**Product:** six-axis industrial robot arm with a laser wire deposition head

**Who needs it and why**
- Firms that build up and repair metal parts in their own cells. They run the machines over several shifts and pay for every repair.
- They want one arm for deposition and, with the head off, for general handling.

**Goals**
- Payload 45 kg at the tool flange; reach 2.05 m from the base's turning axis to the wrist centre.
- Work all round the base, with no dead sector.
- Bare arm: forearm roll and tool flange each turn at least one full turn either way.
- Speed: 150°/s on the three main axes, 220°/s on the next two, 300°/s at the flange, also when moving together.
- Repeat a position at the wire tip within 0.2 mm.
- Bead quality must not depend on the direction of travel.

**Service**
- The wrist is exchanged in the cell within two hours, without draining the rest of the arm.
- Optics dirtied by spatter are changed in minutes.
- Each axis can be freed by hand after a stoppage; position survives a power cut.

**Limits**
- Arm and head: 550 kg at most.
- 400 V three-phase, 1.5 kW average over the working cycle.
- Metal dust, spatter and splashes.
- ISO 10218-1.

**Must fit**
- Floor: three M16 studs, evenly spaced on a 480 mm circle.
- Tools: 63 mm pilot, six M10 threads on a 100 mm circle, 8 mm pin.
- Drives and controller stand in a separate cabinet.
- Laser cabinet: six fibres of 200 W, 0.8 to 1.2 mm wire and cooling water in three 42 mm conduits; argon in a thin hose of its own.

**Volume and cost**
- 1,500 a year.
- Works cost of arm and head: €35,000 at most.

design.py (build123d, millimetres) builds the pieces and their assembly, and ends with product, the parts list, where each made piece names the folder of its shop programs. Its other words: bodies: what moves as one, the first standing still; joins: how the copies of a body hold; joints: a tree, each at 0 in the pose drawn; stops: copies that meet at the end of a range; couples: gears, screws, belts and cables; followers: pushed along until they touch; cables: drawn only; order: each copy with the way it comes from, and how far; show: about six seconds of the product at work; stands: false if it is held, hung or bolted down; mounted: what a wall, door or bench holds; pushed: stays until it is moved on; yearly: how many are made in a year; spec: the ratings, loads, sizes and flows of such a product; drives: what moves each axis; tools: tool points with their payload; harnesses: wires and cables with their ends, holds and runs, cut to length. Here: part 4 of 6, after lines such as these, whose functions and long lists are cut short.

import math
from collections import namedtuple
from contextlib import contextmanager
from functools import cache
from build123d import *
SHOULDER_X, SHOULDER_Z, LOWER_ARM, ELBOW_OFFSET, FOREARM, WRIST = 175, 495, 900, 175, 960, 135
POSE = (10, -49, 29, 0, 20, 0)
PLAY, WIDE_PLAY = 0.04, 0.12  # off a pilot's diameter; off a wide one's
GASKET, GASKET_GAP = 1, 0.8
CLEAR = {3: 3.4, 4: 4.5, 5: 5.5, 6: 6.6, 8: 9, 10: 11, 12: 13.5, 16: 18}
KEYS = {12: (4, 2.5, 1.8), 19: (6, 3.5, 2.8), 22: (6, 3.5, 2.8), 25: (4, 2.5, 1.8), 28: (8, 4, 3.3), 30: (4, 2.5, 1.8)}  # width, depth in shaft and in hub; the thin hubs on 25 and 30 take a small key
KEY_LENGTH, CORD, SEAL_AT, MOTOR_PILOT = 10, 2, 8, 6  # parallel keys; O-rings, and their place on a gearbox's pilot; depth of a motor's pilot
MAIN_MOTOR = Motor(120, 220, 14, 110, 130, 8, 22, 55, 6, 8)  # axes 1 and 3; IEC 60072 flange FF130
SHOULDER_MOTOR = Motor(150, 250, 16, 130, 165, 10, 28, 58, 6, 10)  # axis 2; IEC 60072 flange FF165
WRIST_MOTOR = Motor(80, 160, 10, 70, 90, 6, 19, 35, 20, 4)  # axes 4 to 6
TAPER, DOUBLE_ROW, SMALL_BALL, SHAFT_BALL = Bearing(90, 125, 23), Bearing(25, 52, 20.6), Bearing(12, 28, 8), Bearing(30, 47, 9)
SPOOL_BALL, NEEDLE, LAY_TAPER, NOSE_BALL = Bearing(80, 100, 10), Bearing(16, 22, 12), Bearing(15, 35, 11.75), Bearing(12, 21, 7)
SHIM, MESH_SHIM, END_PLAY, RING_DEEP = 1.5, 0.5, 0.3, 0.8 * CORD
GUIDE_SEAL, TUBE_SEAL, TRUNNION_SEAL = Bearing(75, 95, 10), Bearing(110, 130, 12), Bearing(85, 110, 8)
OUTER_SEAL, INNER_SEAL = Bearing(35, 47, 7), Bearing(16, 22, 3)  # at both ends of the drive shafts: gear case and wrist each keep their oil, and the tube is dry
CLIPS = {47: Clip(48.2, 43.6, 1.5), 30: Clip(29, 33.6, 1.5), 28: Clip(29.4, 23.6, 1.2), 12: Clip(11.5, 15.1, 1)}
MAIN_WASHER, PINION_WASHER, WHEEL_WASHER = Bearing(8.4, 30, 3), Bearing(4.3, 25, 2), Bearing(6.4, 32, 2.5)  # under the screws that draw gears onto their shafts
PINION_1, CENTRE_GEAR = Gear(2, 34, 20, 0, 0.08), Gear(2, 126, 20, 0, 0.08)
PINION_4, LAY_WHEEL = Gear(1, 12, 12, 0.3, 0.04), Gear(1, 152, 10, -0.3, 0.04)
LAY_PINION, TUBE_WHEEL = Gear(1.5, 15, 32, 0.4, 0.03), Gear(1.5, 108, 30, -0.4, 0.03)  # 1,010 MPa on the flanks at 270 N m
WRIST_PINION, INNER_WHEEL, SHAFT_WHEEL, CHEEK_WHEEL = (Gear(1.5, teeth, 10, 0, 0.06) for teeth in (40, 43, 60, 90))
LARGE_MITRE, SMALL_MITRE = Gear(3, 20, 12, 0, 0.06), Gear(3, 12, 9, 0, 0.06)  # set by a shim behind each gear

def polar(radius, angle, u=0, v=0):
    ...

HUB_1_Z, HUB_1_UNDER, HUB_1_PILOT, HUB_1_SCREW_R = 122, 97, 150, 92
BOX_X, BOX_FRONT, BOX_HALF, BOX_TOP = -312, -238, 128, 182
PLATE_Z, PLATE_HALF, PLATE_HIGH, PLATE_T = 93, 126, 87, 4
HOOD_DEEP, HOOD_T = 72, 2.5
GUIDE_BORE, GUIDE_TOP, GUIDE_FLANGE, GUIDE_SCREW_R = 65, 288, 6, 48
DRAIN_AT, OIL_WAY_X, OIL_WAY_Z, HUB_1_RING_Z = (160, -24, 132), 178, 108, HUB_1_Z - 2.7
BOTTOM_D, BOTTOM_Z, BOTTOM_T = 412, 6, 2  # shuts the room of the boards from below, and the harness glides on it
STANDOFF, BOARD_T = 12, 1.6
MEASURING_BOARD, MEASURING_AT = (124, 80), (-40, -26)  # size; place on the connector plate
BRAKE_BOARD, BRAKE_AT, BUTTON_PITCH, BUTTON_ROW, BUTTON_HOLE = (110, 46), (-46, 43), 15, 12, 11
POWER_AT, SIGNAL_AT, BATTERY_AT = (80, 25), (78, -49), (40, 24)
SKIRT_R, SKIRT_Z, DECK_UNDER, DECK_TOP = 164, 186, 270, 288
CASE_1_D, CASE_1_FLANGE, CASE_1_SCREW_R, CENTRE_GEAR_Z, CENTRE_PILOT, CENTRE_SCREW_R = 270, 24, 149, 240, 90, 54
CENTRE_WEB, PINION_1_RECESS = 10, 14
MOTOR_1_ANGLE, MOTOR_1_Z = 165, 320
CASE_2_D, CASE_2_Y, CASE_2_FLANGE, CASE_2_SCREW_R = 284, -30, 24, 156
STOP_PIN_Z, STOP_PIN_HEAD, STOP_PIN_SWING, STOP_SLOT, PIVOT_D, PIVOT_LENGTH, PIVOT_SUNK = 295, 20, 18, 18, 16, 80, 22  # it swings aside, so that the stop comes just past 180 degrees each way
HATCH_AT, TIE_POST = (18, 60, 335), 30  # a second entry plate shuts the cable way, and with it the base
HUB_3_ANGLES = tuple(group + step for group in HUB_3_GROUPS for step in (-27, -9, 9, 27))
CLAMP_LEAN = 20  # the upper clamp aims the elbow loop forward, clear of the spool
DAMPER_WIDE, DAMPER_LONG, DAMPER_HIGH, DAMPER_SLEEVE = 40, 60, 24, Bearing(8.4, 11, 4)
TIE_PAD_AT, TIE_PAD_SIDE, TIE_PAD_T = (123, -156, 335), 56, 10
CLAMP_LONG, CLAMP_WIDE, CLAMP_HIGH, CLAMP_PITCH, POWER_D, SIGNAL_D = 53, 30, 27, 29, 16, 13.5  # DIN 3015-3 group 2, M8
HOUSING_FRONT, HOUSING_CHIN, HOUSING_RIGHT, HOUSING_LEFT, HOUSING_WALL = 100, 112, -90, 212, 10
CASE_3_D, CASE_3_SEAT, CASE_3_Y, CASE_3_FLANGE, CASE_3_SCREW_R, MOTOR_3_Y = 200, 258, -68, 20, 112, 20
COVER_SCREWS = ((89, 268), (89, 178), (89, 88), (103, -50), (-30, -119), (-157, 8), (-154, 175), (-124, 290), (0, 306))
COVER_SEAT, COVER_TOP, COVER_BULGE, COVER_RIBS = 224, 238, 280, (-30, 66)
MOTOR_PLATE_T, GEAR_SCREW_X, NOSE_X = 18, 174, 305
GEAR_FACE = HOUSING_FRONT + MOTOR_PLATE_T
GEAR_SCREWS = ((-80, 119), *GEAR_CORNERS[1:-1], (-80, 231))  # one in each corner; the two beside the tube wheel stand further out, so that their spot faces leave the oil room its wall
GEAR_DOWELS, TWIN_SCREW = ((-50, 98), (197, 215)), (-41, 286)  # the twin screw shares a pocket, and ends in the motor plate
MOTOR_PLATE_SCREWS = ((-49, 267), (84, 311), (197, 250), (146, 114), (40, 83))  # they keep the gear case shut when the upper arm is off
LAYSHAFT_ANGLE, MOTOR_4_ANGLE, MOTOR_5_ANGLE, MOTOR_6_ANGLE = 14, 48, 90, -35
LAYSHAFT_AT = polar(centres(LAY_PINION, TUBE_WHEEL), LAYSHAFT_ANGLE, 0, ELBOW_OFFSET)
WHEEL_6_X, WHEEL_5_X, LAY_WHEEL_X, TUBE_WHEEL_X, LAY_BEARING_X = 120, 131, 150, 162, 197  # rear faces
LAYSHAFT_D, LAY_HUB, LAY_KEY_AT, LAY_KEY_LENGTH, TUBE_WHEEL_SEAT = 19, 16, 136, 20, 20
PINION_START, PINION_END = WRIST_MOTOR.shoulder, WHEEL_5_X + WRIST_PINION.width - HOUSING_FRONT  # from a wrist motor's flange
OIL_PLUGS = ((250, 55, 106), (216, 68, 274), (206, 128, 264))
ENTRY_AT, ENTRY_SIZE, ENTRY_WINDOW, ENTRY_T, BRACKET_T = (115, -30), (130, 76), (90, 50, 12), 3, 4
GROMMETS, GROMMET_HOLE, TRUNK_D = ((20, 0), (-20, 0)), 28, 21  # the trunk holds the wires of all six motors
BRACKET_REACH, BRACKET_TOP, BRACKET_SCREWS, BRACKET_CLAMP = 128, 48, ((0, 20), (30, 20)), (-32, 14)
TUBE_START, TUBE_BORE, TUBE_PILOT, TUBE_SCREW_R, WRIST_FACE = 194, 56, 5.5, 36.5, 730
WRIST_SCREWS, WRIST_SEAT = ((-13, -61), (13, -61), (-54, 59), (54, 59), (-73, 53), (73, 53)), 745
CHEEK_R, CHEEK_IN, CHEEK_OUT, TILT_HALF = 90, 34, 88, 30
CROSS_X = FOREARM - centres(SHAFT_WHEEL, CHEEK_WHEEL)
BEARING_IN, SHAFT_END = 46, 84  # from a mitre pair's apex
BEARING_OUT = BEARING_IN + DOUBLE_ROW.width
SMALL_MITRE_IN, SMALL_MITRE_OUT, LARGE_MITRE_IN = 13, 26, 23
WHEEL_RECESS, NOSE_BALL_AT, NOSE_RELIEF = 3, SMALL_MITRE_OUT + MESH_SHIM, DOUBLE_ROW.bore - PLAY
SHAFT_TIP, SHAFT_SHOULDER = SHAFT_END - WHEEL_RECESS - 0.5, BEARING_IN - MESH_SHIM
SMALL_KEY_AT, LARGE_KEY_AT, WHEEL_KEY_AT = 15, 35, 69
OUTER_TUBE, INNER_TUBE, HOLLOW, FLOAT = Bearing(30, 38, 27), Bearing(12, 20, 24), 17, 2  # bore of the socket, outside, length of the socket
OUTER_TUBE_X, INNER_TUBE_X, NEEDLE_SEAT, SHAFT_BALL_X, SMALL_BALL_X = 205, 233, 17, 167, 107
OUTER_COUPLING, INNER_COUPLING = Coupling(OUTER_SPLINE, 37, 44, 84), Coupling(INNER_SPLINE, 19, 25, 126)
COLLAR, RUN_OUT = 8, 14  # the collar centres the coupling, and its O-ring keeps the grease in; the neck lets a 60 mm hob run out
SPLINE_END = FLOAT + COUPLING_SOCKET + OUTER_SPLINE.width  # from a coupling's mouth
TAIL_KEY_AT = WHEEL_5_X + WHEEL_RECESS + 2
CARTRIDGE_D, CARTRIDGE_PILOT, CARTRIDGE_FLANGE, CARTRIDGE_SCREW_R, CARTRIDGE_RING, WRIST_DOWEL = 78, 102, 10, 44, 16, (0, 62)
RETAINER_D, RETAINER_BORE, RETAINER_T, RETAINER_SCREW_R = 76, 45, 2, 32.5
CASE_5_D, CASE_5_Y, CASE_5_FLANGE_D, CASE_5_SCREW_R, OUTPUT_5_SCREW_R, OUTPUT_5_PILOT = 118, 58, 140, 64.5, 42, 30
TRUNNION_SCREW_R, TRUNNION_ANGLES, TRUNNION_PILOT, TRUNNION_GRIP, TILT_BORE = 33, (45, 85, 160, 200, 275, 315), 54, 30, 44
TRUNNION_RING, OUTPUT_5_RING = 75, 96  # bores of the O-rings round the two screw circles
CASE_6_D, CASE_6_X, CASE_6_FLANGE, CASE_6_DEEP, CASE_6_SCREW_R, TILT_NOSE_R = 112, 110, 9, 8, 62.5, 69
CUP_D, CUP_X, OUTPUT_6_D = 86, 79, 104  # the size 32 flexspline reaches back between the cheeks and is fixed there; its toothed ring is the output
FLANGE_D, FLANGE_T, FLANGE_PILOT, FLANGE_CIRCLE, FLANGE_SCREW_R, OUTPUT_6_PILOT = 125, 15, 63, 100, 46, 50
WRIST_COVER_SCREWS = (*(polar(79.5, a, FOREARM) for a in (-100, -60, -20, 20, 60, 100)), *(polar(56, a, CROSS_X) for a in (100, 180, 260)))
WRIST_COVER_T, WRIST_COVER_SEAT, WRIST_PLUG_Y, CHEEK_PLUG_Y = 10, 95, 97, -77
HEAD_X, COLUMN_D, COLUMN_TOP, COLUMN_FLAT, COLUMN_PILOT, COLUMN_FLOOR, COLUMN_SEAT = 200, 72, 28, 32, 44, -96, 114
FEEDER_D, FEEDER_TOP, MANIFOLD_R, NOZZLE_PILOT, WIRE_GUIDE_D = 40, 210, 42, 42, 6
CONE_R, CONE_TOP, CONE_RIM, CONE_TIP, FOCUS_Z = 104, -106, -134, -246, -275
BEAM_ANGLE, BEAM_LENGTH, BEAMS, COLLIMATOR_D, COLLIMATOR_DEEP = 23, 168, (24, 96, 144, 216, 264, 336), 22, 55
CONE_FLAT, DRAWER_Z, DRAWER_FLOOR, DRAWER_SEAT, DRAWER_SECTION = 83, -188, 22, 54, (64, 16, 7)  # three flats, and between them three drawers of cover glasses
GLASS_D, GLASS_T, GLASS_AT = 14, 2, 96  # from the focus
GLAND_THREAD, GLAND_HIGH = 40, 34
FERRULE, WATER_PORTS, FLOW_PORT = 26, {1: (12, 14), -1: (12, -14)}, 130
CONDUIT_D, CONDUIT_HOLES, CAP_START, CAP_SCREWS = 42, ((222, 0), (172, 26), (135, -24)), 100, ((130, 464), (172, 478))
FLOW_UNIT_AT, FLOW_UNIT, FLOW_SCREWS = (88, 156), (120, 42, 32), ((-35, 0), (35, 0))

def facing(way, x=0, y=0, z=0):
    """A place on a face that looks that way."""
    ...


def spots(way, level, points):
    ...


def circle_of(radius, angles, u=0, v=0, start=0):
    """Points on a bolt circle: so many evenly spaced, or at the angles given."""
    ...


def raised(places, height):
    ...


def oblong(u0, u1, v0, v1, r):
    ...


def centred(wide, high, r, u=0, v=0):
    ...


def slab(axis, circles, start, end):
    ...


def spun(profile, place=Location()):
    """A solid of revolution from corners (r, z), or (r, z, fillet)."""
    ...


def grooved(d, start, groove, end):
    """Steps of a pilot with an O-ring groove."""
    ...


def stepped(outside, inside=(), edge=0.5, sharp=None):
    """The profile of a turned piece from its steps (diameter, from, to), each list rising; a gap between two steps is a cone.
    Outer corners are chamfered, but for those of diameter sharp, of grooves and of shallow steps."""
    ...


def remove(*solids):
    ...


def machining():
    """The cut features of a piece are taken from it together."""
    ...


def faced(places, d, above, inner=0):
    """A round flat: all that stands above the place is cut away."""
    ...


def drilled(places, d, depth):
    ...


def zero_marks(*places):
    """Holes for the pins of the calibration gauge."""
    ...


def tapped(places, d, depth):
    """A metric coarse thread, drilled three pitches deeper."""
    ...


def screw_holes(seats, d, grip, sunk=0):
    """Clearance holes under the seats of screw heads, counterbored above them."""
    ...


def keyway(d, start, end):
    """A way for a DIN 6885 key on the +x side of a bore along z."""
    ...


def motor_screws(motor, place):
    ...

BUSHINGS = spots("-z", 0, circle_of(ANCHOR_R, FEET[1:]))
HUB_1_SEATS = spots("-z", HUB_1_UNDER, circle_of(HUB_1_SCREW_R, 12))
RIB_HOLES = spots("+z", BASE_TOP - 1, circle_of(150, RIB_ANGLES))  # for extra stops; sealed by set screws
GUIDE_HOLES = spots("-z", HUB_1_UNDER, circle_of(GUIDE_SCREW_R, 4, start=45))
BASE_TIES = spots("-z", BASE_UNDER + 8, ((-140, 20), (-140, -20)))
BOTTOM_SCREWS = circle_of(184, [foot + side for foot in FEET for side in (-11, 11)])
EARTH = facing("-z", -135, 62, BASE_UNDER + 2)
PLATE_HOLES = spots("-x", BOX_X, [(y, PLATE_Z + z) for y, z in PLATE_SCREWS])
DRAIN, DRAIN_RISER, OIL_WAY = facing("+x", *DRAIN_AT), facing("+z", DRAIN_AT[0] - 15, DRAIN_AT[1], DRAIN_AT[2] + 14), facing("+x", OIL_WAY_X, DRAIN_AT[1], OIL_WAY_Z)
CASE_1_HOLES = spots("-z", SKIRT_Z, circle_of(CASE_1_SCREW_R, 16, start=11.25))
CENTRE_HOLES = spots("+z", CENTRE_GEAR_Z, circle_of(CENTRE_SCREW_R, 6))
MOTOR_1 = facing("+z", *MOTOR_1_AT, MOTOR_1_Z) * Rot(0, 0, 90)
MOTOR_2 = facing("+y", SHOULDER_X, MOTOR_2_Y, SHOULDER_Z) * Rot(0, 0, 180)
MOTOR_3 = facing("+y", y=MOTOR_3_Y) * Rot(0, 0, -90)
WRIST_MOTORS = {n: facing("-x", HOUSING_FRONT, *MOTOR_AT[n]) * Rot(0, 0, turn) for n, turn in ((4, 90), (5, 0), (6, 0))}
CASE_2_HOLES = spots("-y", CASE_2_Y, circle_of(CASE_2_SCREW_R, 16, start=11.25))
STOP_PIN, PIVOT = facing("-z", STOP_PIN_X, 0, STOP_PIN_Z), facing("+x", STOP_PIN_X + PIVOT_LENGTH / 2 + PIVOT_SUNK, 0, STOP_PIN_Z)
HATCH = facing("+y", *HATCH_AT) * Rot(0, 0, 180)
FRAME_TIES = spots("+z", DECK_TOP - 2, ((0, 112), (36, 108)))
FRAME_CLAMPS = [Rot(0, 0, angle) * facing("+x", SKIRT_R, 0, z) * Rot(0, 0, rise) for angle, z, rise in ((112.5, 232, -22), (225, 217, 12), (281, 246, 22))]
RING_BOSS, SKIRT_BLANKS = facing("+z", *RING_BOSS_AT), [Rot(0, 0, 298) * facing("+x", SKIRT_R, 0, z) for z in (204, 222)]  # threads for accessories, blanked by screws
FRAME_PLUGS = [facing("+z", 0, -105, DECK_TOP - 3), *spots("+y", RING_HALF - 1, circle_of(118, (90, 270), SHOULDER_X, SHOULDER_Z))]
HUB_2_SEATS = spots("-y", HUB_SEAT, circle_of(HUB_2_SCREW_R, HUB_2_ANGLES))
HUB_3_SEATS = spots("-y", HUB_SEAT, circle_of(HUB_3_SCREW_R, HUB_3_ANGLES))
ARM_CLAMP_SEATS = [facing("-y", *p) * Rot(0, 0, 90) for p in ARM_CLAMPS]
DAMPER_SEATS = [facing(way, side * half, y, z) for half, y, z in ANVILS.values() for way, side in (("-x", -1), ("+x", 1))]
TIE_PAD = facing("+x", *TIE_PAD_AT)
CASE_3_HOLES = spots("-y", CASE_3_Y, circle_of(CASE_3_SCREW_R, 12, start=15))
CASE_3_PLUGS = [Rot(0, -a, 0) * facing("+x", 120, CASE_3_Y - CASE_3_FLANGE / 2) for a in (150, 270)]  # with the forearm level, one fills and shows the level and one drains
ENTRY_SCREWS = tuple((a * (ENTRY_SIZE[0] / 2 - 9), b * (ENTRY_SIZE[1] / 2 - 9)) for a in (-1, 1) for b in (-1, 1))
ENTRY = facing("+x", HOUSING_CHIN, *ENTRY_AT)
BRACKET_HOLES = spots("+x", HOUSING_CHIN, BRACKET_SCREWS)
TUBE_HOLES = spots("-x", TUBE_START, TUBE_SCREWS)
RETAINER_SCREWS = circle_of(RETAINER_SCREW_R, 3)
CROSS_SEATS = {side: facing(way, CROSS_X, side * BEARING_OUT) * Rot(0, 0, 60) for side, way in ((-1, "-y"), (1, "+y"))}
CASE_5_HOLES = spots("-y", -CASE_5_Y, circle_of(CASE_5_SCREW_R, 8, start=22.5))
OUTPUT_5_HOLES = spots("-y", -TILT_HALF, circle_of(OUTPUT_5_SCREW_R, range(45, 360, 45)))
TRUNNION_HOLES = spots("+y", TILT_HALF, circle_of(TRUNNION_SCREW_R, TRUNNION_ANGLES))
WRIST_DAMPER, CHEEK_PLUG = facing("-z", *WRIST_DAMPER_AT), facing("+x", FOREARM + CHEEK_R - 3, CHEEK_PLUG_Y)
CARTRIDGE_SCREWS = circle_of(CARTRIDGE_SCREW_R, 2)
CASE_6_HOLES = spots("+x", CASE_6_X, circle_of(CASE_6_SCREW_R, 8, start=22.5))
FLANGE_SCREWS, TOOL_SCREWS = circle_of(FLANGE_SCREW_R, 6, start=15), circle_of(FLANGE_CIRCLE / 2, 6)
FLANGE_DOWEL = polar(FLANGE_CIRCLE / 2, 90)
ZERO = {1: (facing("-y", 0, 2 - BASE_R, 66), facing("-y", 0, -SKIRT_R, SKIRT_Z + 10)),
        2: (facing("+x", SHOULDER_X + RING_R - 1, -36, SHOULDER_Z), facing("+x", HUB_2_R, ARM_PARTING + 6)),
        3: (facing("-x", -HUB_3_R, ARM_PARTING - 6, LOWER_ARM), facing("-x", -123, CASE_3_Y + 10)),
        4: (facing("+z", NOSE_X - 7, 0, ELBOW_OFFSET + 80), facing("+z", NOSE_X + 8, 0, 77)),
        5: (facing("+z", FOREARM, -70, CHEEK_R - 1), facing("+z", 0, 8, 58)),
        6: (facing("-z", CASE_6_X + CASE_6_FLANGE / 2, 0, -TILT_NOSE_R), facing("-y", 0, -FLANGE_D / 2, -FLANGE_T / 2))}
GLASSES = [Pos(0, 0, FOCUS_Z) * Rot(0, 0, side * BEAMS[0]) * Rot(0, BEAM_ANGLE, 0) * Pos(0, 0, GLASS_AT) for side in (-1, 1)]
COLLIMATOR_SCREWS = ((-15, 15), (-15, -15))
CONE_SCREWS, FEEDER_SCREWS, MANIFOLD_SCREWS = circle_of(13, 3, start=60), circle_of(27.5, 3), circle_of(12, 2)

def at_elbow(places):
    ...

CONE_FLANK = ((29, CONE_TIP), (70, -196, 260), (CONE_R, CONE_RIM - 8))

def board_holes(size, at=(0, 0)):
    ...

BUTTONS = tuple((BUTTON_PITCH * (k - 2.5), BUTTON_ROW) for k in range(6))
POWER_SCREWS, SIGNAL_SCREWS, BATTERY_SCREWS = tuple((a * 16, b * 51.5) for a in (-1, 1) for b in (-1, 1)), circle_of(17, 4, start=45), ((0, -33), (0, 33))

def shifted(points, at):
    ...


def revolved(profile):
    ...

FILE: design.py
def make_gearbox_6_case():
    """Its neck holds the pinion shaft's bearing in."""
    neck, back, front = BEARING_OUT + END_PLAY / 2, CASE_6_X - CASE_6_DEEP, CASE_6_X + CASE_6_FLANGE
    with BuildPart() as part, machining():
        add(spun(stepped([(DOUBLE_ROW.outside - 0.2, neck, CUP_X), (CUP_D, CUP_X, back), *grooved(CASE_6_D - PLAY, back, CASE_6_X - 4, CASE_6_X), (2 * TILT_NOSE_R, CASE_6_X, front)],
                         [(RETAINER_BORE, neck, neck + 2), (33.06, neck + 2, back), (OUTPUT_6_D + 0.06, back, front)]), facing("+x")))
        screw_holes(raised(CASE_6_HOLES, 4.5), 4, 4.5, 4.5)
        zero_marks(ZERO[6][0])
    return part.part


def make_gearbox_6_output():
    back, face = CASE_6_X - CASE_6_DEEP + 0.1, WRIST - FLANGE_T
    with BuildPart() as part, machining():
        add(spun(stepped([(OUTPUT_6_D, back, face), (OUTPUT_6_PILOT - PLAY, face, face + 4)], [(33.06, back, 116), (0, 116, face + 4)]), facing("+x")))
        tapped(spots("+x", face, FLANGE_SCREWS), 6, 10)
    return part.part


def make_gearbox_6_input():
    with BuildPart() as part, machining():
        add(spun(stepped([(33, BEARING_OUT, 115.9)], [(DOUBLE_ROW.bore + PLAY, BEARING_OUT, SHAFT_TIP + 1), (0, SHAFT_TIP + 1, 115.9)])))
        keyway(DOUBLE_ROW.bore, BEARING_OUT, SHAFT_TIP + 1)
    return part.part


def make_twin_clamp():
    """The bundles run along x."""
    with BuildPart() as part:
        add(slab("x", oblong(-CLAMP_LONG / 2, CLAMP_LONG / 2, 0, CLAMP_HIGH, 3), -CLAMP_WIDE / 2, CLAMP_WIDE / 2))
        remove(slab("z", ((0, 0, CLEAR[8] / 2),), 0, CLAMP_HIGH), *(slab("x", ((side * CLAMP_PITCH / 2, CLAMP_HIGH / 2, d / 2),), -20, 20) for side, d in ((1, POWER_D), (-1, SIGNAL_D))))
    return part.part


def make_tie_mount():
    with BuildPart() as part:
        add(slab("z", centred(22, 16, 2), 0, 9))
        remove(spun(stepped([(CLEAR[5], 0, 3), (10.5, 3, 9)], edge=0)), *(slab("y", centred(3, 2, 0.5, x, 5.5), -9, 9) for x in (-8, 8)))
    return part.part


def make_grommet(bore):
    return revolved(stepped([(GROMMET_HOLE + 6, -3, 0), (GROMMET_HOLE, 0, ENTRY_T), (GROMMET_HOLE + 6, ENTRY_T, ENTRY_T + 3)], [(bore, -3, ENTRY_T + 3)]))


def make_button_boot():
    return revolved(stepped([(BUTTON_HOLE + 3, -2.6, 0), (BUTTON_HOLE, 0, PLATE_T), (BUTTON_HOLE + 2, PLATE_T, PLATE_T + 1.5)], [(0, -2.6, -1.4), (9, -1.4, PLATE_T + 1.5)]))


def make_brake_button():
    with BuildPart() as part:
        add([slab("z", centred(12, 12, 0.5), 0, 6), spun(stepped([(5.3, 6, STANDOFF + 1)]))])
    return part.part


def flanged(flange, screws, body, start, end, d=3):
    with BuildPart() as part:
        add([slab("z", flange, 0, d), slab("z", body, start, end)])
        with Locations(*screws):
            Hole(CLEAR[d] / 2)
    return part.part


def make_power_socket():
    return flanged(centred(43, 113, 4), POWER_SCREWS, centred(34, 81, 3), -8, 24, 4)


def make_signal_socket():
    return flanged(centred(32, 32, 3), SIGNAL_SCREWS, ((0, 0, 10),), -8, 22)


def make_battery():
    return flanged(centred(18, 76, 3), BATTERY_SCREWS, centred(18, 56, 3), 0, 18)


def make_drain_coupling():
    return revolved(stepped([(12, -11, 0), (26, 0, 17), (32, 17, 32)], edge=1.5))


def make_window_drawer():
    """Holds the cover glasses of two beams, and pulls out sideways."""
    wide, high, r = DRAWER_SECTION
    with BuildPart() as part, machining():
        add(slab("x", centred(wide - 0.3, high - 0.3, r, 0, DRAWER_Z), DRAWER_FLOOR, CONE_R))
        add(spun([(0, CONE_TIP), *CONE_FLANK, (0, CONE_RIM - 8)], Rot(0, 0, 180)), mode=Mode.INTERSECT)
        faced(GLASSES, GLASS_D, 15)
        drilled(GLASSES, 10.2, 20)
        screw_holes([facing("+x", DRAWER_SEAT, 0, DRAWER_Z)], 4, DRAWER_SEAT - DRAWER_FLOOR, 30)
    return part.part


def make_conduit_gland():
    """Its claws catch in the conduit's ribs."""
    return revolved(stepped([(GLAND_THREAD, -13, 0), (CONDUIT_D + 9, 0, GLAND_HIGH)], [(33, -13, 4), (CONDUIT_D, 4, GLAND_HIGH)]))


def make_collimator():
    """Three screws round the fibre's socket tilt the lens tube in its jacket, and so aim the beam at the wire."""
    with BuildPart() as part:
        add([slab("z", centred(42, 42, 5), 0, 4), spun(stepped([(COLLIMATOR_D - PLAY, 1 - COLLIMATOR_DEEP, 8), (11, 8, FERRULE)])), *(slab("z", ((*p, 4.5),), 4, FERRULE) for p in WATER_PORTS.values())])
        add([spun(stepped([(5.5, 4, 7)], [(0, 4, 5), (2.5, 5, 7)], edge=0), Pos(*p)) for p in circle_of(15.5, (0, 105, 255))])
        with Locations(*COLLIMATOR_SCREWS):
            Hole(CLEAR[4] / 2)
    return part.part


def make_wire_feeder():
    with BuildPart() as part, machining():
        add(spun(stepped([(FEEDER_D - PLAY, COLUMN_FLOOR + 26, COLUMN_TOP), (66, COLUMN_TOP, COLUMN_TOP + 12), (44, COLUMN_TOP + 12, FEEDER_TOP)], [(WIRE_GUIDE_D + 0.2, COLUMN_FLOOR + 26, FEEDER_TOP)])))
        screw_holes(spots("+z", COLUMN_TOP + 12, FEEDER_SCREWS), 4, 12)
        tapped(spots("+z", FEEDER_TOP, MANIFOLD_SCREWS), 4, 10)
    return part.part


def make_manifold():
    with BuildPart() as part, machining():
        add(spun(stepped([(2 * MANIFOLD_R + 18, FEEDER_TOP, FEEDER_TOP + 12)], [(8, FEEDER_TOP, FEEDER_TOP + 12)])))
        screw_holes(spots("+z", FEEDER_TOP + 12, MANIFOLD_SCREWS), 4, 12)
    return part.part


def make_flow_unit():
    long, high, thick = FLOW_UNIT
    with BuildPart() as part, machining():
        add([slab("x", oblong(-high / 2, high / 2, 0, thick, 5), -long / 2, long / 2), *(slab("x", ((y, thick / 2, 6),), -FLOW_PORT, 0) for y in (-8, 8))])
        seam = slab("x", oblong(-high, high, -6, thick + 6, 5), -0.5, 0.5) - slab("x", oblong(1 - high / 2, high / 2 - 1, 1, thick - 1, 4), -1, 1)
        remove(*(Pos(side * (long / 2 - 12), 0, 0) * seam for side in (-1, 1)))  # end caps
        tapped(spots("-z", 0, FLOW_SCREWS), 4, 10)
    return part.part


# ================================================================ where each copy sits, what it moves with, and when it goes in
AXIS_1 = Rot(0, 0, POSE[0])
AXIS_2 = AXIS_1 * Pos(SHOULDER_X, 0, SHOULDER_Z) * Rot(0, POSE[1], 0)
AXIS_3 = AXIS_2 * Pos(0, 0, LOWER_ARM) * Rot(0, POSE[2], 0)
AXIS_4 = AXIS_3 * Pos(0, 0, ELBOW_OFFSET) * Rot(POSE[3], 0, 0)
FORK = AXIS_4 * Pos(FOREARM, 0, 0)
AXIS_5 = FORK * Rot(0, POSE[4], 0)
AXIS_6 = AXIS_5 * Pos(WRIST, 0, 0) * Rot(POSE[5], 0, 0)
# The screws of the gearboxes and the wrist are class 12.9. Every thread gets a locking sealant, and the bottom plate and both faces of the motor plate a flange sealant
PLACES, BODIES, JOINS, ORDERS = {}, {"base": []}, [], [[]]


def at(place, x=0, y=0, z=0):
    return [round(v, 4) for v in (place * Pos(x, y, z)).position]


def way(place, x=0, y=0, z=1):
    return [round(v, 7) for v in (place * Pos(x, y, z)).position - place.position]


def on(link, places):
    return [link * place for place in places]


def copy_of(piece, body, *places):
    known = PLACES.setdefault(piece, [])
    names = [f"{piece}-{len(known) + k + 1}" for k in range(len(places))]
    known += places
    BODIES.setdefault(body, []).extend(names)
    return names


def step(names, direction, travel=60, **more):
    ORDERS[-1].append({"put": names, **(more or {"from": direction, "travel": travel})})


def put(piece, body, places, direction=None, travel=60, pressed=None, **more):
    """Fits copies in one step, from the way that their z points unless another is given."""
    places = places if isinstance(places, list) else [places]
    names = copy_of(piece, body, *places)
    step(names, direction or way(places[0]), travel, **more)
    JOINS.extend([name, pressed, "press"] for name in names if pressed)
    return names[0] if len(names) == 1 else names


def screw(size, body, seats, kind="Screw"):
    return put(f"{kind} {size}", body, seats, travel=float(size.split("x")[1]) + 1)


@contextmanager
def bench(name, direction, travel):
    """A sub-assembly that is built aside and then fitted."""
    ORDERS.append([])
    yield
    steps = ORDERS.pop()
    ORDERS[-1].append({"group": name, "steps": steps})
    step(["@" + name], direction, travel)


def back(place):
    return way(place, z=-1)


def o_ring(pilot, body, place):
    put(f"O-ring {pilot}", body, place, in_place="opened")


def face_ring(bore, body, face):
    put(f"Face ring {bore}", body, face * Pos(0, 0, -RING_DEEP / 2), travel=20)


def retaining_ring(d, body, x, grooved_piece, direction):
    """On the drive shafts' axis; sprung into its groove."""
    JOINS.append([put(f"Retaining ring {d}", body, TUBE_AXIS * Pos(0, 0, x), direction, 70), grooved_piece, "snap"])


def key(body, shaft, name, d, start, piece="Key"):
    put(piece, body, shaft * Pos(d / 2 - KEYS[d][1], 0, start), way(shaft, 1, 0, 0), 10, name)


def nose_key(body, name, d, start):
    """A key in the input cartridge's mouth, which is brought along its shaft and then dropped in."""
    put("Key", body, DRIVE_SHAFT * Pos(d / 2 - KEYS[d][1], 0, start), pressed=name, path=[way(DRIVE_SHAFT, 3, 0, 0), way(DRIVE_SHAFT, z=-30)])


def bearing(name, place, inner_body, outer_body, direction=None, travel=60, shaft=None, seat=None):
    inner, outer = copy_of(f"{name} inner ring", inner_body, place) + copy_of(f"{name} outer ring", outer_body, place)
    step([inner, outer], direction or way(place), travel)
    JOINS.extend([ring, mate, "press"] for ring, mate in ((inner, shaft), (outer, seat)) if mate)
    return inner, outer


def retainer(body, place):
    put("Bearing retainer", body, place)
    screw("M4x10", body, [place * Pos(*p, RETAINER_T) for p in RETAINER_SCREWS], "Button screw")


def end_screw(washer, size, kind, body, face, name):
    put(name, body, face, travel=15)
    screw(size, body, face * Pos(0, 0, washer.width), kind)


def mesh_shim(body, shaft, direction=None):
    put("Mesh shim", body, shaft * Pos(0, 0, SHAFT_SHOULDER), direction, 45)


def servo(name, motor, place, body, rotor_body, turn=0):
    fixed = [copy_of(f"{name} {part}", body, place)[0] for part in ("housing", "stator", "brake", "resolver")]
    rotor = copy_of(f"{name} rotor", rotor_body, place * Rot(0, 0, turn))
    step(fixed + rotor, way(place))
    o_ring(motor.pilot, body, place * Pos(0, 0, -3))
    return fixed[0], rotor[0]


def turn_to_mesh(place, gear, mate_place, mate):
    """How far to turn a place about its z so that a spur gear on it meshes with its mate."""
    to_me, to_mate = (mate_place.inverse() * place).position, (place.inverse() * mate_place).position
    alike = round(Vector(way(place)).dot(Vector(way(mate_place))))
    return math.degrees(math.atan2(to_mate.Y, to_mate.X)) + (180 + alike * mate.teeth * math.degrees(math.atan2(to_me.Y, to_me.X))) / gear.teeth


def meshed(place, gear, mate_place, mate):
    return place * Rot(0, 0, turn_to_mesh(place, gear, mate_place, mate))


def mitred(place, gear, mate_place):
    """The place, turned so that a mitre gear on it meshes with the one on the mate's; both have their origin at the apex."""
    to_me, to_mate = (mate_place.inverse() * place * Pos(0, 0, 1)).position, (place.inverse() * mate_place * Pos(0, 0, 1)).position
    return place * Rot(0, 0, math.degrees(math.atan2(to_mate.Y, to_mate.X) + math.atan2(to_me.Y, to_me.X)) + 180 / gear.teeth)


def hub_inward(shaft, z):
    return shaft * Pos(0, 0, z) * Rot(180, 0, 0)


UP, DOWN, LEFT, RIGHT = [0, 0, 1], [0, 0, -1], way(AXIS_1, 0, 1, 0), way(AXIS_1, 0, -1, 0)
AHEAD, BEHIND, TOOLWARD = way(AXIS_3, 1, 0, 0), way(AXIS_3, -1, 0, 0), way(AXIS_6, 1, 0, 0)
MOTORS = {}

# ---------------------------------------------------------------- axis 1, built on a stand that is open below
with bench("base", UP, 100):
    put("Base", "base", Location())
    put("Guide bushing", "base", BUSHINGS, pressed="Base-1")
    put("Drain coupling", "base", DRAIN)
    screw("M12x12", "base", OIL_WAY, "Set screw")  # this and the next two close the drillings, with thread sealant
    screw("M6x6", "base", DRAIN_RISER, "Set screw")
    screw("M8x10", "base", RIB_HOLES, "Set screw")
    BASE_TIE_MOUNTS = put("Tie mount", "base", BASE_TIES)
    screw("M5x10", "base", raised(BASE_TIES, 3), "Button screw")
    with bench("frame", UP, 150):
        step(copy_of("Gearbox 1 hub", "base", Location()) + copy_of("Gearbox 1 case", "frame", AXIS_1) + copy_of("Gearbox 1 input", "centre gear", AXIS_1), UP)
        o_ring(CASE_1_D, "frame", Pos(0, 0, SKIRT_Z + SEAL_AT))
        o_ring(HUB_1_PILOT, "base", Pos(0, 0, HUB_1_RING_Z))
        put("Centre gear", "centre gear", AXIS_1 * Pos(0, 0, CENTRE_GEAR_Z))
        screw("M6x20", "centre gear", on(AXIS_1, raised(CENTRE_HOLES, CENTRE_WEB)))
        with bench("sealed frame", UP, 120):
            put("Frame", "frame", AXIS_1)
            put("Guide seal", "frame", Pos(0, 0, DECK_UNDER + 1), DOWN, pressed="Frame-1")
            put("Stop pin", "stop pin", AXIS_1 * STOP_PIN, travel=100)
            PIVOT_PIN = put(f"Dowel {PIVOT_D}x{PIVOT_LENGTH}", "frame", AXIS_1 * PIVOT * Pos(0, 0, -PIVOT_LENGTH - PIVOT_SUNK), travel=110)  # it has a thread to draw it by
        screw("M10x40", "frame", on(AXIS_1, raised(CASE_1_HOLES, CASE_1_FLANGE)))
    screw("M12x45", "base", HUB_1_SEATS)
    face_ring(GUIDE_SEAL.bore, "base", facing("-z", z=HUB_1_UNDER))
    put("Cable guide", "base", Location(), DOWN, 220)
    screw("M5x16", "base", raised(GUIDE_HOLES, GUIDE_FLANGE))
JOINS.append([PIVOT_PIN, "Frame-1", "glue"])  # m6 in H7 may be loose, so it is set in medium retaining compound
ROTOR_1 = meshed(AXIS_1 * MOTOR_1, PINION_1, AXIS_1, CENTRE_GEAR)
with bench("motor 1", UP, 120):
    MOTORS[1] = servo("Main motor", MAIN_MOTOR, AXIS_1 * MOTOR_1, "frame", "rotor 1", turn_to_mesh(AXIS_1 * MOTOR_1, PINION_1, AXIS_1, CENTRE_GEAR))
    put("Motor 1 pinion", "rotor 1", ROTOR_1 * Pos(0, 0, CENTRE_GEAR_Z - MOTOR_1_Z), DOWN, pressed=MOTORS[1][1])
    end_screw(MAIN_WASHER, "M8x30", "Screw", "rotor 1", hub_inward(ROTOR_1, CENTRE_GEAR_Z + PINION_1_RECESS - MOTOR_1_Z), "End washer M8")
screw("M8x30", "frame", on(AXIS_1, raised(motor_screws(MAIN_MOTOR, MOTOR_1), MAIN_MOTOR.flange)))
screw("M8x16", "frame", AXIS_1 * RING_BOSS)
for blank in SKIRT_BLANKS:
    screw("M5x10", "frame", AXIS_1 * blank, "Button screw")
for plug in FRAME_PLUGS:
    put("Oil plug", "frame", AXIS_1 * plug, travel=20)

# ---------------------------------------------------------------- axis 2
SHOULDER = AXIS_1 * Pos(SHOULDER_X, 0, SHOULDER_Z)
with bench("gearbox 2", RIGHT, 150):
    step(copy_of("Gearbox 2 case", "frame", SHOULDER) + copy_of("Gearbox 2 output", "lower arm", AXIS_2) + copy_of("Gearbox 2 input", "rotor 2", AXIS_1 * MOTOR_2), RIGHT)
    o_ring(CASE_2_D, "frame", SHOULDER * facing("+y", y=CASE_2_Y + SEAL_AT))
screw("M12x45", "frame", on(SHOULDER, raised(CASE_2_HOLES, CASE_2_FLANGE)))
with bench("motor 2", LEFT, 90):
    MOTORS[2] = servo("Shoulder motor", SHOULDER_MOTOR, AXIS_1 * MOTOR_2, "frame", "rotor 2")
screw("M10x35", "frame", on(AXIS_1, raised(motor_screws(SHOULDER_MOTOR, MOTOR_2), SHOULDER_MOTOR.flange)))
with bench("lower arm", RIGHT, 120):
    put("Lower arm", "lower arm", AXIS_2)
    for seat in on(AXIS_2, DAMPER_SEATS):
        damper = put("Damper", "lower arm", seat)
        put("Damper sleeve", "lower arm", seat, pressed=damper)
        screw("M8x20", "lower arm", seat * Pos(0, 0, DAMPER_SLEEVE.width), "Button screw")
    put("Tie pad", "lower arm", AXIS_2 * TIE_PAD)
    screw("M6x20", "lower arm", AXIS_2 * TIE_PAD * Pos(0, 0, TIE_PAD_T))
screw("M12x45", "lower arm", on(AXIS_2, HUB_2_SEATS))

# ---------------------------------------------------------------- axis 3
with bench("arm housing", LEFT, 150):
    put("Arm housing", "arm housing", AXIS_3)
    with bench("gearbox 3", RIGHT, 340):
        step(copy_of("Gearbox 3 case", "arm housing", AXIS_3) + copy_of("Gearbox 3 output", "lower arm", AXIS_2 * Pos(0, 0, LOWER_ARM)) + copy_of("Gearbox 3 input", "rotor 3", AXIS_3 * MOTOR_3), RIGHT)
        o_ring(CASE_3_D, "arm housing", AXIS_3 * facing("+y", y=CASE_3_Y + SEAL_AT))
        for plug in CASE_3_PLUGS:
            put("Oil plug", "arm housing", AXIS_3 * plug, travel=20)
        with bench("motor 3", LEFT, 90):
            MOTORS[3] = servo("Main motor", MAIN_MOTOR, AXIS_3 * MOTOR_3, "arm housing", "rotor 3")
        screw("M8x30", "arm housing", on(AXIS_3, raised(motor_screws(MAIN_MOTOR, MOTOR_3), MAIN_MOTOR.flange)))
    screw("M10x40", "arm housing", on(AXIS_3, raised(CASE_3_HOLES, CASE_3_FLANGE)))
screw("M12x45", "lower arm", on(AXIS_2, at_elbow(HUB_3_SEATS)))

# ---------------------------------------------------------------- axes 4, 5 and 6
APEX = AXIS_4 * Pos(CROSS_X, 0, 0)
DRIVE_SHAFT = APEX * facing("-x")
CROSS_5, CROSS_6 = mitred(APEX * facing("-y"), LARGE_MITRE, DRIVE_SHAFT), mitred(APEX * facing("+y"), SMALL_MITRE, DRIVE_SHAFT)
INPUT_5, CENTRE_6 = meshed(FORK * facing("-y"), CHEEK_WHEEL, CROSS_5, SHAFT_WHEEL), meshed(FORK * facing("+y"), CHEEK_WHEEL, CROSS_6, SHAFT_WHEEL)
INPUT_6 = mitred(AXIS_5 * facing("+x"), SMALL_MITRE, CENTRE_6)
TUBE_AXIS = AXIS_4 * facing("+x")
LAYSHAFT = meshed(AXIS_3 * facing("+x", 0, *LAYSHAFT_AT), LAY_PINION, TUBE_AXIS, TUBE_WHEEL)
TRUNNION = AXIS_5 * facing("+y")


def bevel_shaft(body, place, seat_body):
    """A bevel shaft with its mitre gear, bearing and keys; gives the shaft and the bearing's outer ring."""
    shaft = put("Bevel shaft", body, place)
    key(body, place, shaft, SMALL_BALL.bore, SMALL_KEY_AT)
    put("Small mitre gear", body, place, back(place), pressed=shaft)
    mesh_shim(body, place)
    _, outer = bearing("Bearing 3205", place * Pos(0, 0, BEARING_IN), body, seat_body, shaft=shaft)
    key(body, place, shaft, DOUBLE_ROW.bore, WHEEL_KEY_AT)
    return shaft, outer


def build_tilt_body():
    put("Tilt body", "tilt body", AXIS_5)
    face_ring(TRUNNION_RING, "tilt body", AXIS_5 * facing("+y", y=TILT_HALF))
    face_ring(OUTPUT_5_RING, "tilt body", AXIS_5 * facing("-y", y=-TILT_HALF))
    with bench("axis 6 pinion shaft", TOOLWARD, 110):
        _, outer = bevel_shaft("input 6", INPUT_6, "tilt body")
    with bench("gearbox 6", TOOLWARD, 60):
        step(copy_of("Gearbox 6 case", "tilt body", AXIS_5) + copy_of("Gearbox 6 output", "flange", AXIS_6 * Pos(-WRIST, 0, 0)) + copy_of("Gearbox 6 input", "input 6", INPUT_6), TOOLWARD)
        o_ring(CASE_6_D, "tilt body", AXIS_5 * facing("+x", CASE_6_X - 4))
    screw("M4x12", "tilt body", on(AXIS_5, raised(CASE_6_HOLES, 4.5)))
    with bench("tool flange", TOOLWARD, 60):  # its dowel is pressed in on the anvil
        flange = put("Tool flange", "flange", AXIS_6 * facing("+x"))
        put("Dowel 8x20", "flange", AXIS_6 * facing("+x", -10, *FLANGE_DOWEL), pressed=flange)
    screw("M6x16", "flange", on(AXIS_6, spots("+x", -7, FLANGE_SCREWS)))
    JOINS.append([outer, "Tilt body-1", "press"])


def needle_and_seal(shaft, mouth):
    """In the end of a hollow shaft of axis 5, round the shaft of axis 6."""
    put("Needle bearing", "shaft 5", mouth * Pos(0, 0, -NEEDLE_SEAT), pressed=shaft)
    put("Inner shaft seal", "shaft 5", mouth * Pos(0, 0, NEEDLE.width - NEEDLE_SEAT), pressed=shaft)


def grease_ring(body, coupling):
    o_ring(coupling.bore, body, DRIVE_SHAFT * Pos(0, 0, coupling.mouth + FLOAT + COLLAR / 2))


def build_input_shafts():
    cartridge = put("Input cartridge", "forearm", DRIVE_SHAFT)
    o_ring(CARTRIDGE_D, "forearm", TUBE_AXIS * Pos(0, 0, WRIST_FACE + CARTRIDGE_RING))
    inner, _ = bearing("Bearing 3205", DRIVE_SHAFT * Pos(0, 0, BEARING_IN), "shaft 5", "forearm", AHEAD, seat=cartridge)
    retainer("forearm", hub_inward(DRIVE_SHAFT, BEARING_IN))
    put("Outer shaft seal", "forearm", DRIVE_SHAFT * Pos(0, 0, BEARING_OUT + 6), pressed=cartridge)
    outer_shaft = put("Outer input shaft", "shaft 5", DRIVE_SHAFT, travel=120, pressed=inner)
    mesh_shim("shaft 5", DRIVE_SHAFT, AHEAD)
    nose_key("shaft 5", outer_shaft, DOUBLE_ROW.bore, LARGE_KEY_AT)
    grease_ring("shaft 5", OUTER_COUPLING)
    nose, _ = bearing("Bearing 63801", DRIVE_SHAFT * Pos(0, 0, NOSE_BALL_AT), "shaft 6", "shaft 5", AHEAD, seat=outer_shaft)
    put("Large mitre gear", "shaft 5", DRIVE_SHAFT, AHEAD, pressed=outer_shaft)
    needle_and_seal(outer_shaft, DRIVE_SHAFT * Pos(0, 0, OUTER_COUPLING.mouth + SPLINE_END))
    inner_shaft = put("Inner input shaft", "shaft 6", DRIVE_SHAFT, travel=130, pressed=nose)
    put("Small mesh shim", "shaft 6", DRIVE_SHAFT * Pos(0, 0, SMALL_MITRE_OUT), AHEAD)
    nose_key("shaft 6", inner_shaft, NOSE_BALL.bore, SMALL_KEY_AT)
    grease_ring("shaft 6", INNER_COUPLING)
    put("Small mitre gear", "shaft 6", DRIVE_SHAFT, AHEAD, pressed=inner_shaft)


def build_layshaft():
    """Its wheel and both cones are pressed on while it stands on the anvil, so no force goes through the rollers."""
    shaft = put("Layshaft", "layshaft", LAYSHAFT)
    key("layshaft", LAYSHAFT, shaft, LAYSHAFT_D, LAY_KEY_AT, "Layshaft key")
    put("Lay wheel", "layshaft", LAYSHAFT * Pos(0, 0, LAY_WHEEL_X), BEHIND, 70, shaft)
    bearing("Bearing 30202", LAYSHAFT * Pos(0, 0, LAY_BEARING_X), "layshaft", "arm housing", AHEAD, 30, shaft, "Gear housing-1")
    bearing("Bearing 30202", LAYSHAFT * Pos(0, 0, GEAR_FACE - LAY_TAPER.width), "layshaft", "arm housing", BEHIND, 30, shaft, "Motor plate-1")


def build_tube_wheel():
    wheel = put("Tube wheel", "forearm", TUBE_AXIS * Pos(0, 0, TUBE_WHEEL_X))
    put("Outer shaft seal", "forearm", TUBE_AXIS * Pos(0, 0, TUBE_START + TUBE_PILOT - OUTER_SEAL.width), pressed=wheel)
    ring, _ = bearing("Bearing 61906", TUBE_AXIS * Pos(0, 0, SHAFT_BALL_X), "shaft 5", "forearm", BEHIND, 90, seat=wheel)
    retaining_ring(SHAFT_BALL.outside, "forearm", SHAFT_BALL_X - CLIPS[SHAFT_BALL.outside].thick, wheel, BEHIND)
    return ring


def build_drive_shafts(ring):
    """They go down the tube from its open front end, and are backed there while their wheels are pressed on."""
    with bench("outer drive shaft", AHEAD, 620):
        outer = put("Outer tail shaft", "shaft 5", TUBE_AXIS, pressed=ring)
        needle_and_seal(outer, TUBE_AXIS * Pos(0, 0, OUTER_TUBE_X + OUTER_TUBE.width))
        put("Outer drive shaft", "shaft 5", TUBE_AXIS, pressed=outer)
        put("Outer coupling", "shaft 5", DRIVE_SHAFT * Pos(0, 0, OUTER_COUPLING.mouth), AHEAD, pressed="Outer drive shaft-1")
    retaining_ring(SHAFT_BALL.bore, "shaft 5", SHAFT_BALL_X - CLIPS[SHAFT_BALL.bore].thick, outer, BEHIND)
    with bench("inner drive shaft", AHEAD, 660):
        inner = put("Inner tail shaft", "shaft 6", TUBE_AXIS)
        put("Inner drive shaft", "shaft 6", TUBE_AXIS, pressed=inner)
        put("Inner coupling", "shaft 6", DRIVE_SHAFT * Pos(0, 0, INNER_COUPLING.mouth), AHEAD, pressed="Inner drive shaft-1")
    return outer, inner

def build_wrist():
    housing = put("Wrist housing", "forearm", AXIS_4)
    JOINS.append([put("Wrist damper", "forearm", AXIS_4 * WRIST_DAMPER), housing, "glue"])
    put("Oil plug", "forearm", AXIS_4 * CHEEK_PLUG)
    ring, _ = bearing("Bearing 3205", CROSS_5 * Pos(0, 0, BEARING_IN), "cross shaft 5", "forearm", seat=housing)
    put("Mesh shim", "cross shaft 5", CROSS_5 * Pos(0, 0, SHAFT_SHOULDER), back(CROSS_5), 160)
    gear = put("Large mitre gear", "cross shaft 5", CROSS_5, path=[way(CROSS_5, z=-30), way(AXIS_4, -170, 0, 0)])
    with bench("cross shaft 5", back(CROSS_5), 200):  # pressed through gear and bearing from the empty bore opposite
        cross_5 = put("Cross shaft", "cross shaft 5", CROSS_5, pressed=ring)
        key("cross shaft 5", CROSS_5, cross_5, DOUBLE_ROW.bore, LARGE_KEY_AT)
    JOINS.append([gear, cross_5, "press"])
    key("cross shaft 5", CROSS_5, cross_5, DOUBLE_ROW.bore, WHEEL_KEY_AT)
    with bench("cross shaft 6", way(CROSS_6), 90):
        cross_6, outer = bevel_shaft("cross shaft 6", CROSS_6, "forearm")
    JOINS.append([outer, housing, "press"])
    for seat in CROSS_SEATS.values():
        retainer("forearm", AXIS_4 * seat)
    with bench("tilt body", TOOLWARD, 170):
        build_tilt_body()
    with bench("gearbox 5", way(INPUT_5), 80):
        step(copy_of("Gearbox 5 case", "forearm", FORK) + copy_of("Gearbox 5 output", "tilt body", AXIS_5) + copy_of("Gearbox 5 input", "input 5", INPUT_5), way(INPUT_5))
        o_ring(CASE_5_D, "forearm", FORK * facing("-y", y=SEAL_AT - CASE_5_Y))
        key("input 5", INPUT_5, "Gearbox 5 input-1", DOUBLE_ROW.bore, WHEEL_KEY_AT)
    screw("M5x20", "forearm", on(FORK, raised(CASE_5_HOLES, 8)))
    screw("M8x40", "tilt body", on(AXIS_5, raised(OUTPUT_5_HOLES, 27)))
    put("Trunnion seal", "forearm", FORK * facing("-y", y=BEARING_OUT - TAPER.width - 0.6), way(TRUNNION), pressed=housing)
    with bench("trunnion", way(TRUNNION), 80):  # its cone is pressed on first; at 80 C the housing's seat is 0.16 wider, and the cup drops in
        trunnion = put("Trunnion", "tilt body", TRUNNION)
        put("Preload shim", "tilt body", TRUNNION * Pos(0, 0, BEARING_OUT), back(TRUNNION))
        bearing("Bearing 32918", TRUNNION * Pos(0, 0, BEARING_OUT - TAPER.width), "tilt body", "forearm", back(TRUNNION), shaft=trunnion, seat=housing)
    screw("M6x40", "tilt body", on(AXIS_5, raised(TRUNNION_HOLES, TRUNNION_GRIP)))
    with bench("centre shaft 6", way(CENTRE_6), 90):
        centre_6, outer = bevel_shaft("centre shaft 6", CENTRE_6, "tilt body")
    JOINS.append([outer, trunnion, "press"])
    retainer("tilt body", TRUNNION * Pos(0, 0, BEARING_OUT))
    for piece, body, place, shaft in (("Shaft wheel", "cross shaft 5", CROSS_5, cross_5), ("Cheek wheel", "input 5", INPUT_5, "Gearbox 5 input-1"),
                                      ("Shaft wheel", "cross shaft 6", CROSS_6, cross_6), ("Cheek wheel", "centre shaft 6", CENTRE_6, centre_6)):
        put(piece, body, hub_inward(place, SHAFT_END), way(place), pressed=shaft)
        end_screw(WHEEL_WASHER, "M6x12", "Button screw", body, place * Pos(0, 0, SHAFT_END - WHEEL_RECESS), "End washer M6")
    for piece, side, looks in (("Right wrist cover", -1, "-y"), ("Left wrist cover", 1, "+y")):
        seat = AXIS_4 * facing(looks, y=side * CHEEK_OUT)
        put("Wrist gasket", "forearm", seat)
        put(piece, "forearm", AXIS_4, way(seat))
        screw("M4x16", "forearm", on(AXIS_4, spots(looks, side * WRIST_COVER_SEAT, WRIST_COVER_SCREWS)))
        put("Oil plug", "forearm", AXIS_4 * facing(looks, CROSS_X, side * WRIST_PLUG_Y))
    with bench("input shafts", BEHIND, 130):
        build_input_shafts()
    screw("M4x12", "forearm", on(AXIS_4, spots("-x", WRIST_FACE - 5, CARTRIDGE_SCREWS)))
    put("Dowel 8x20", "forearm", AXIS_4 * facing("-x", WRIST_FACE + 10, *WRIST_DOWEL), pressed=housing)


def build_motor_plate():
    plate = put("Motor plate", "arm housing", AXIS_3)
    put("Dowel 8x40", "arm housing", on(AXIS_3, spots("+x", HOUSING_FRONT - 11, GEAR_DOWELS)), pressed=plate)
    bearing("Bearing 6001", TUBE_AXIS * Pos(0, 0, SMALL_BALL_X), "shaft 6", "arm housing", shaft=INNER_TAIL, seat=plate)
    retaining_ring(SMALL_BALL.outside, "arm housing", SMALL_BALL_X + SMALL_BALL.width, plate, AHEAD)
    for n, mesh in ((4, (PINION_4, LAYSHAFT, LAY_WHEEL)), (5, (WRIST_PINION, TUBE_AXIS, SHAFT_WHEEL)), (6, (WRIST_PINION, TUBE_AXIS, INNER_WHEEL))):
        place, body = AXIS_3 * WRIST_MOTORS[n], f"rotor {n}"
        turn = turn_to_mesh(place, *mesh)
        shaft = hub_inward(place * Rot(0, 0, turn), 0)
        with bench(f"motor {n}", BEHIND, 90):
            MOTORS[n] = servo("Wrist motor", WRIST_MOTOR, place, "arm housing", body, turn)
            if n == 4:
                with bench("motor 4 pinion", AHEAD, 60):
                    hub = put("Motor 4 hub", body, shaft, pressed=MOTORS[n][1])
                    put("Motor 4 pinion", body, shaft, pressed=hub)
                screw("M4x35", body, shaft * Pos(0, 0, LAY_WHEEL_X - 1 + PINION_4.width - HOUSING_FRONT))
            else:
                put("Wrist pinion", body, hub_inward(shaft, PINION_END) if n == 5 else shaft * Pos(0, 0, PINION_START), AHEAD, pressed=MOTORS[n][1])
                end_screw(PINION_WASHER, "M4x16", "Screw", body, shaft * Pos(0, 0, PINION_END), "End washer M4")
        screw("M6x20", "arm housing", raised(motor_screws(WRIST_MOTOR, place), WRIST_MOTOR.flange))


with bench("upper arm", AHEAD, 200):
    put("Gear housing", "arm housing", AXIS_3)
    FRONT_CONE, _ = bearing("Bearing 32918", TUBE_AXIS * Pos(0, 0, NOSE_X - TUBE_SEAL.width - TAPER.width), "forearm", "arm housing", seat="Gear housing-1")
    put("Tube seal", "arm housing", TUBE_AXIS * Pos(0, 0, NOSE_X - TUBE_SEAL.width), pressed="Gear housing-1")
    put("Forearm tube", "forearm", AXIS_4, AHEAD, 140, FRONT_CONE)
    bearing("Bearing 32918", TUBE_AXIS * Pos(0, 0, TUBE_START), "forearm", "arm housing", BEHIND, 110, "Forearm tube-1", "Gear housing-1")
    put("Layshaft shim", "arm housing", LAYSHAFT * Pos(0, 0, LAY_BEARING_X + LAY_TAPER.width), BEHIND, 100)
    put("Preload shim", "forearm", TUBE_AXIS * Pos(0, 0, TUBE_START - SHIM), BEHIND, 90)
    face_ring(TUBE_BORE, "forearm", AXIS_4 * facing("-x", TUBE_START))
    with bench("axis 4 gears", BEHIND, 100):  # one gripper on each lowers them in mesh; at 80 C the housing's seat is 0.045 wider, and the front cup drops in
        TAIL_BEARING = build_tube_wheel()
        with bench("layshaft", way(AXIS_3, 0, *polar(1, LAYSHAFT_ANGLE)), 80):
            build_layshaft()
    screw("M8x25", "forearm", on(AXIS_4, raised(TUBE_HOLES, TUBE_START - TUBE_WHEEL_X - TUBE_WHEEL_SEAT)))
    OUTER_TAIL, INNER_TAIL = build_drive_shafts(TAIL_BEARING)
    key("shaft 5", TUBE_AXIS, OUTER_TAIL, DOUBLE_ROW.bore, TAIL_KEY_AT)
    put("Shaft wheel", "shaft 5", TUBE_AXIS * Pos(0, 0, WHEEL_5_X), BEHIND, pressed=OUTER_TAIL)
    key("shaft 6", TUBE_AXIS, INNER_TAIL, SMALL_BALL.bore, WHEEL_6_X + 1)
    put("Inner shaft wheel", "shaft 6", TUBE_AXIS * Pos(0, 0, WHEEL_6_X), BEHIND, pressed=INNER_TAIL)
    put("Spacer ring", "shaft 6", TUBE_AXIS * Pos(0, 0, SMALL_BALL_X + SMALL_BALL.width), BEHIND)
    with bench("motor plate", BEHIND, 90):  # a drift through the cap's bore presses the 6001 onto its shaft
        build_motor_plate()
    retaining_ring(SMALL_BALL.bore, "shaft 6", SMALL_BALL_X - CLIPS[SMALL_BALL.bore].thick, INNER_TAIL, BEHIND)
    put("Sealing cap", "arm housing", TUBE_AXIS * Pos(0, 0, HOUSING_FRONT), BEHIND, 180, "Motor plate-1")
    screw("M8x70", "arm housing", AXIS_3 * facing("+x", GEAR_SCREW_X, *TWIN_SCREW))
    put("Screw M6x25", "arm housing", on(AXIS_3, spots("-x", HOUSING_FRONT + 7, MOTOR_PLATE_SCREWS)), travel=200)
    face_ring(CARTRIDGE_PILOT, "forearm", TUBE_AXIS * Pos(0, 0, WRIST_FACE))
    with bench("wrist", AHEAD, 60):  # a sealed unit, which its six screws free again
        build_wrist()
    for screws, side in ((WRIST_SCREWS[:2], -1), (WRIST_SCREWS[2:], 1)):
        put("Screw M10x30", "forearm", on(AXIS_4, spots("+x", WRIST_SEAT, screws)), path=[way(AXIS_4, 31, 0, 0), way(AXIS_4, 0, 0, 120 * side)])
for y, z in GEAR_SCREWS:
    put("Screw M8x90", "arm housing", AXIS_3 * facing("+x", GEAR_SCREW_X, y, z), path=[way(AXIS_3, 240, 0, 0), way(AXIS_3, 0, math.copysign(500, y), 0)])
put("Oil plug", "arm housing", [AXIS_3 * facing("+x", *p) for p in OIL_PLUGS])

# ---------------------------------------------------------------- what holds the harness
# Clamps and grommets are split, and are closed once the harness lies in them; the entry plates stay on the harness
BRACKET = AXIS_3 * facing("-z", HOUSING_CHIN, 0, BRACKET_TOP)
BRACKET_FRONT = AXIS_3 * facing("+x", HOUSING_CHIN + BRACKET_REACH, *BRACKET_CLAMP)
CLAMP_SEATS = [*on(AXIS_1, FRAME_CLAMPS), AXIS_2 * ARM_CLAMP_SEATS[0], AXIS_2 * ARM_CLAMP_SEATS[1] * Rot(0, 0, -CLAMP_LEAN), BRACKET_FRONT * Pos(0, 0, -BRACKET_T) * Rot(180, 0, 0)]
for body, seat in zip(["frame"] * 3 + ["lower arm"] * 2, CLAMP_SEATS):
    put("Twin clamp", body, seat, travel=15)
    screw("M8x40", body, seat * Pos(0, 0, CLAMP_HIGH))
with bench("cable bracket", AHEAD, 200):
    put("Cable bracket", "arm housing", BRACKET)
    put("Twin clamp", "arm housing", CLAMP_SEATS[-1], travel=15)
    screw("M8x45", "arm housing", BRACKET_FRONT)
    put("Lock nut M8", "arm housing", CLAMP_SEATS[-1] * Pos(0, 0, CLAMP_HIGH), travel=15)
screw("M6x16", "arm housing", on(AXIS_3, raised(BRACKET_HOLES, BRACKET_T)))
for body, seat, large in (("arm housing", AXIS_3 * ENTRY, "Power grommet"), ("frame", AXIS_1 * HATCH, "Trunk grommet")):
    put("Entry gasket", body, seat, travel=150)
    put("Entry plate", body, seat * Pos(0, 0, GASKET_GAP), travel=150)
    screw("M6x16", body, [seat * Pos(*p, GASKET_GAP + ENTRY_T) for p in ENTRY_SCREWS])
    for name, p in zip((large, "Signal grommet"), GROMMETS):
        put(name, body, seat * Pos(*p, GASKET_GAP), travel=20)
put("Tie post", "frame", on(AXIS_1, FRAME_TIES))
FRAME_TIE_MOUNTS = put("Tie mount", "frame", [AXIS_1 * place * Rot(0, 0, 90) for place in raised(FRAME_TIES, TIE_POST)])
screw("M5x40", "frame", on(AXIS_1, raised(FRAME_TIES, TIE_POST + 3)))
screw("M5x8", "base", EARTH * Pos(0, 0, 0.8), "Button screw")
put("Bottom plate", "base", facing("-z", z=BOTTOM_Z), travel=10)
screw("M5x10", "base", spots("-z", BOTTOM_Z - BOTTOM_T, BOTTOM_SCREWS), "Button screw")

# ---------------------------------------------------------------- connector plate, boards and covers
PLATE = facing("+x", BOX_X - GASKET_GAP - PLATE_T, 0, PLATE_Z)
MEASURING = PLATE * Pos(*MEASURING_AT, STANDOFF)
BRAKE_RELEASE = PLATE * Pos(*BRAKE_AT, STANDOFF)
BOARD_HOLES = [place * Pos(*p) for place, size in ((MEASURING, MEASURING_BOARD), (BRAKE_RELEASE, BRAKE_BOARD)) for p in board_holes(size)]
POWER_SOCKET, SIGNAL_SOCKET, BATTERY = PLATE * facing("-z", *POWER_AT), PLATE * facing("-z", *SIGNAL_AT), PLATE * Pos(*BATTERY_AT, PLATE_T)
put("Connector gasket", "base", PLATE * Pos(0, 0, PLATE_T + GASKET_GAP - GASKET), back(PLATE))
with bench("connector plate", back(PLATE), 80):
    put("Connector plate", "base", PLATE)
    put("Button boot", "base", [PLATE * Pos(*p) for p in shifted(BUTTONS, BRAKE_AT)], back(PLATE), 20)
    put("Standoff", "base", raised(BOARD_HOLES, -STANDOFF), back(PLATE), pressed="Connector plate-1")
    put("Measurement board", "base", MEASURING)
    with bench("brake release unit", way(PLATE), 60):
        put("Brake release board", "base", BRAKE_RELEASE)
        JOINS += [[button, "Brake release board-1", "solder"] for button in put("Brake button", "base", on(BRAKE_RELEASE, spots("-z", 0, BUTTONS)))]
    screw("M3x6", "base", raised(BOARD_HOLES, BOARD_T))
    for piece, place, holes, d in (("Power socket", POWER_SOCKET, POWER_SCREWS, 4), ("Signal socket", SIGNAL_SOCKET, SIGNAL_SCREWS, 3), ("Battery", BATTERY, BATTERY_SCREWS, 3)):
        put(piece, "base", place)
        screw(f"M{d}x{2 * d}", "base", [place * Pos(*p, d) for p in holes])
put("Connector hood", "base", Plane(at(PLATE, 0, PLATE_HIGH + 2), x_dir=(-1, 0, 0), z_dir=DOWN).location, back(PLATE))
screw("M6x16", "base", raised(PLATE_HOLES[:4], GASKET_GAP + PLATE_T + HOOD_T) + raised(PLATE_HOLES[4:], GASKET_GAP + PLATE_T))
put("Cover gasket", "arm housing", AXIS_3 * facing("-y", y=HOUSING_LEFT + GASKET), LEFT)
put("Motor cover", "arm housing", AXIS_3, LEFT, 90)
screw("M6x25", "arm housing", on(AXIS_3, spots("+y", COVER_SEAT, COVER_SCREWS)))
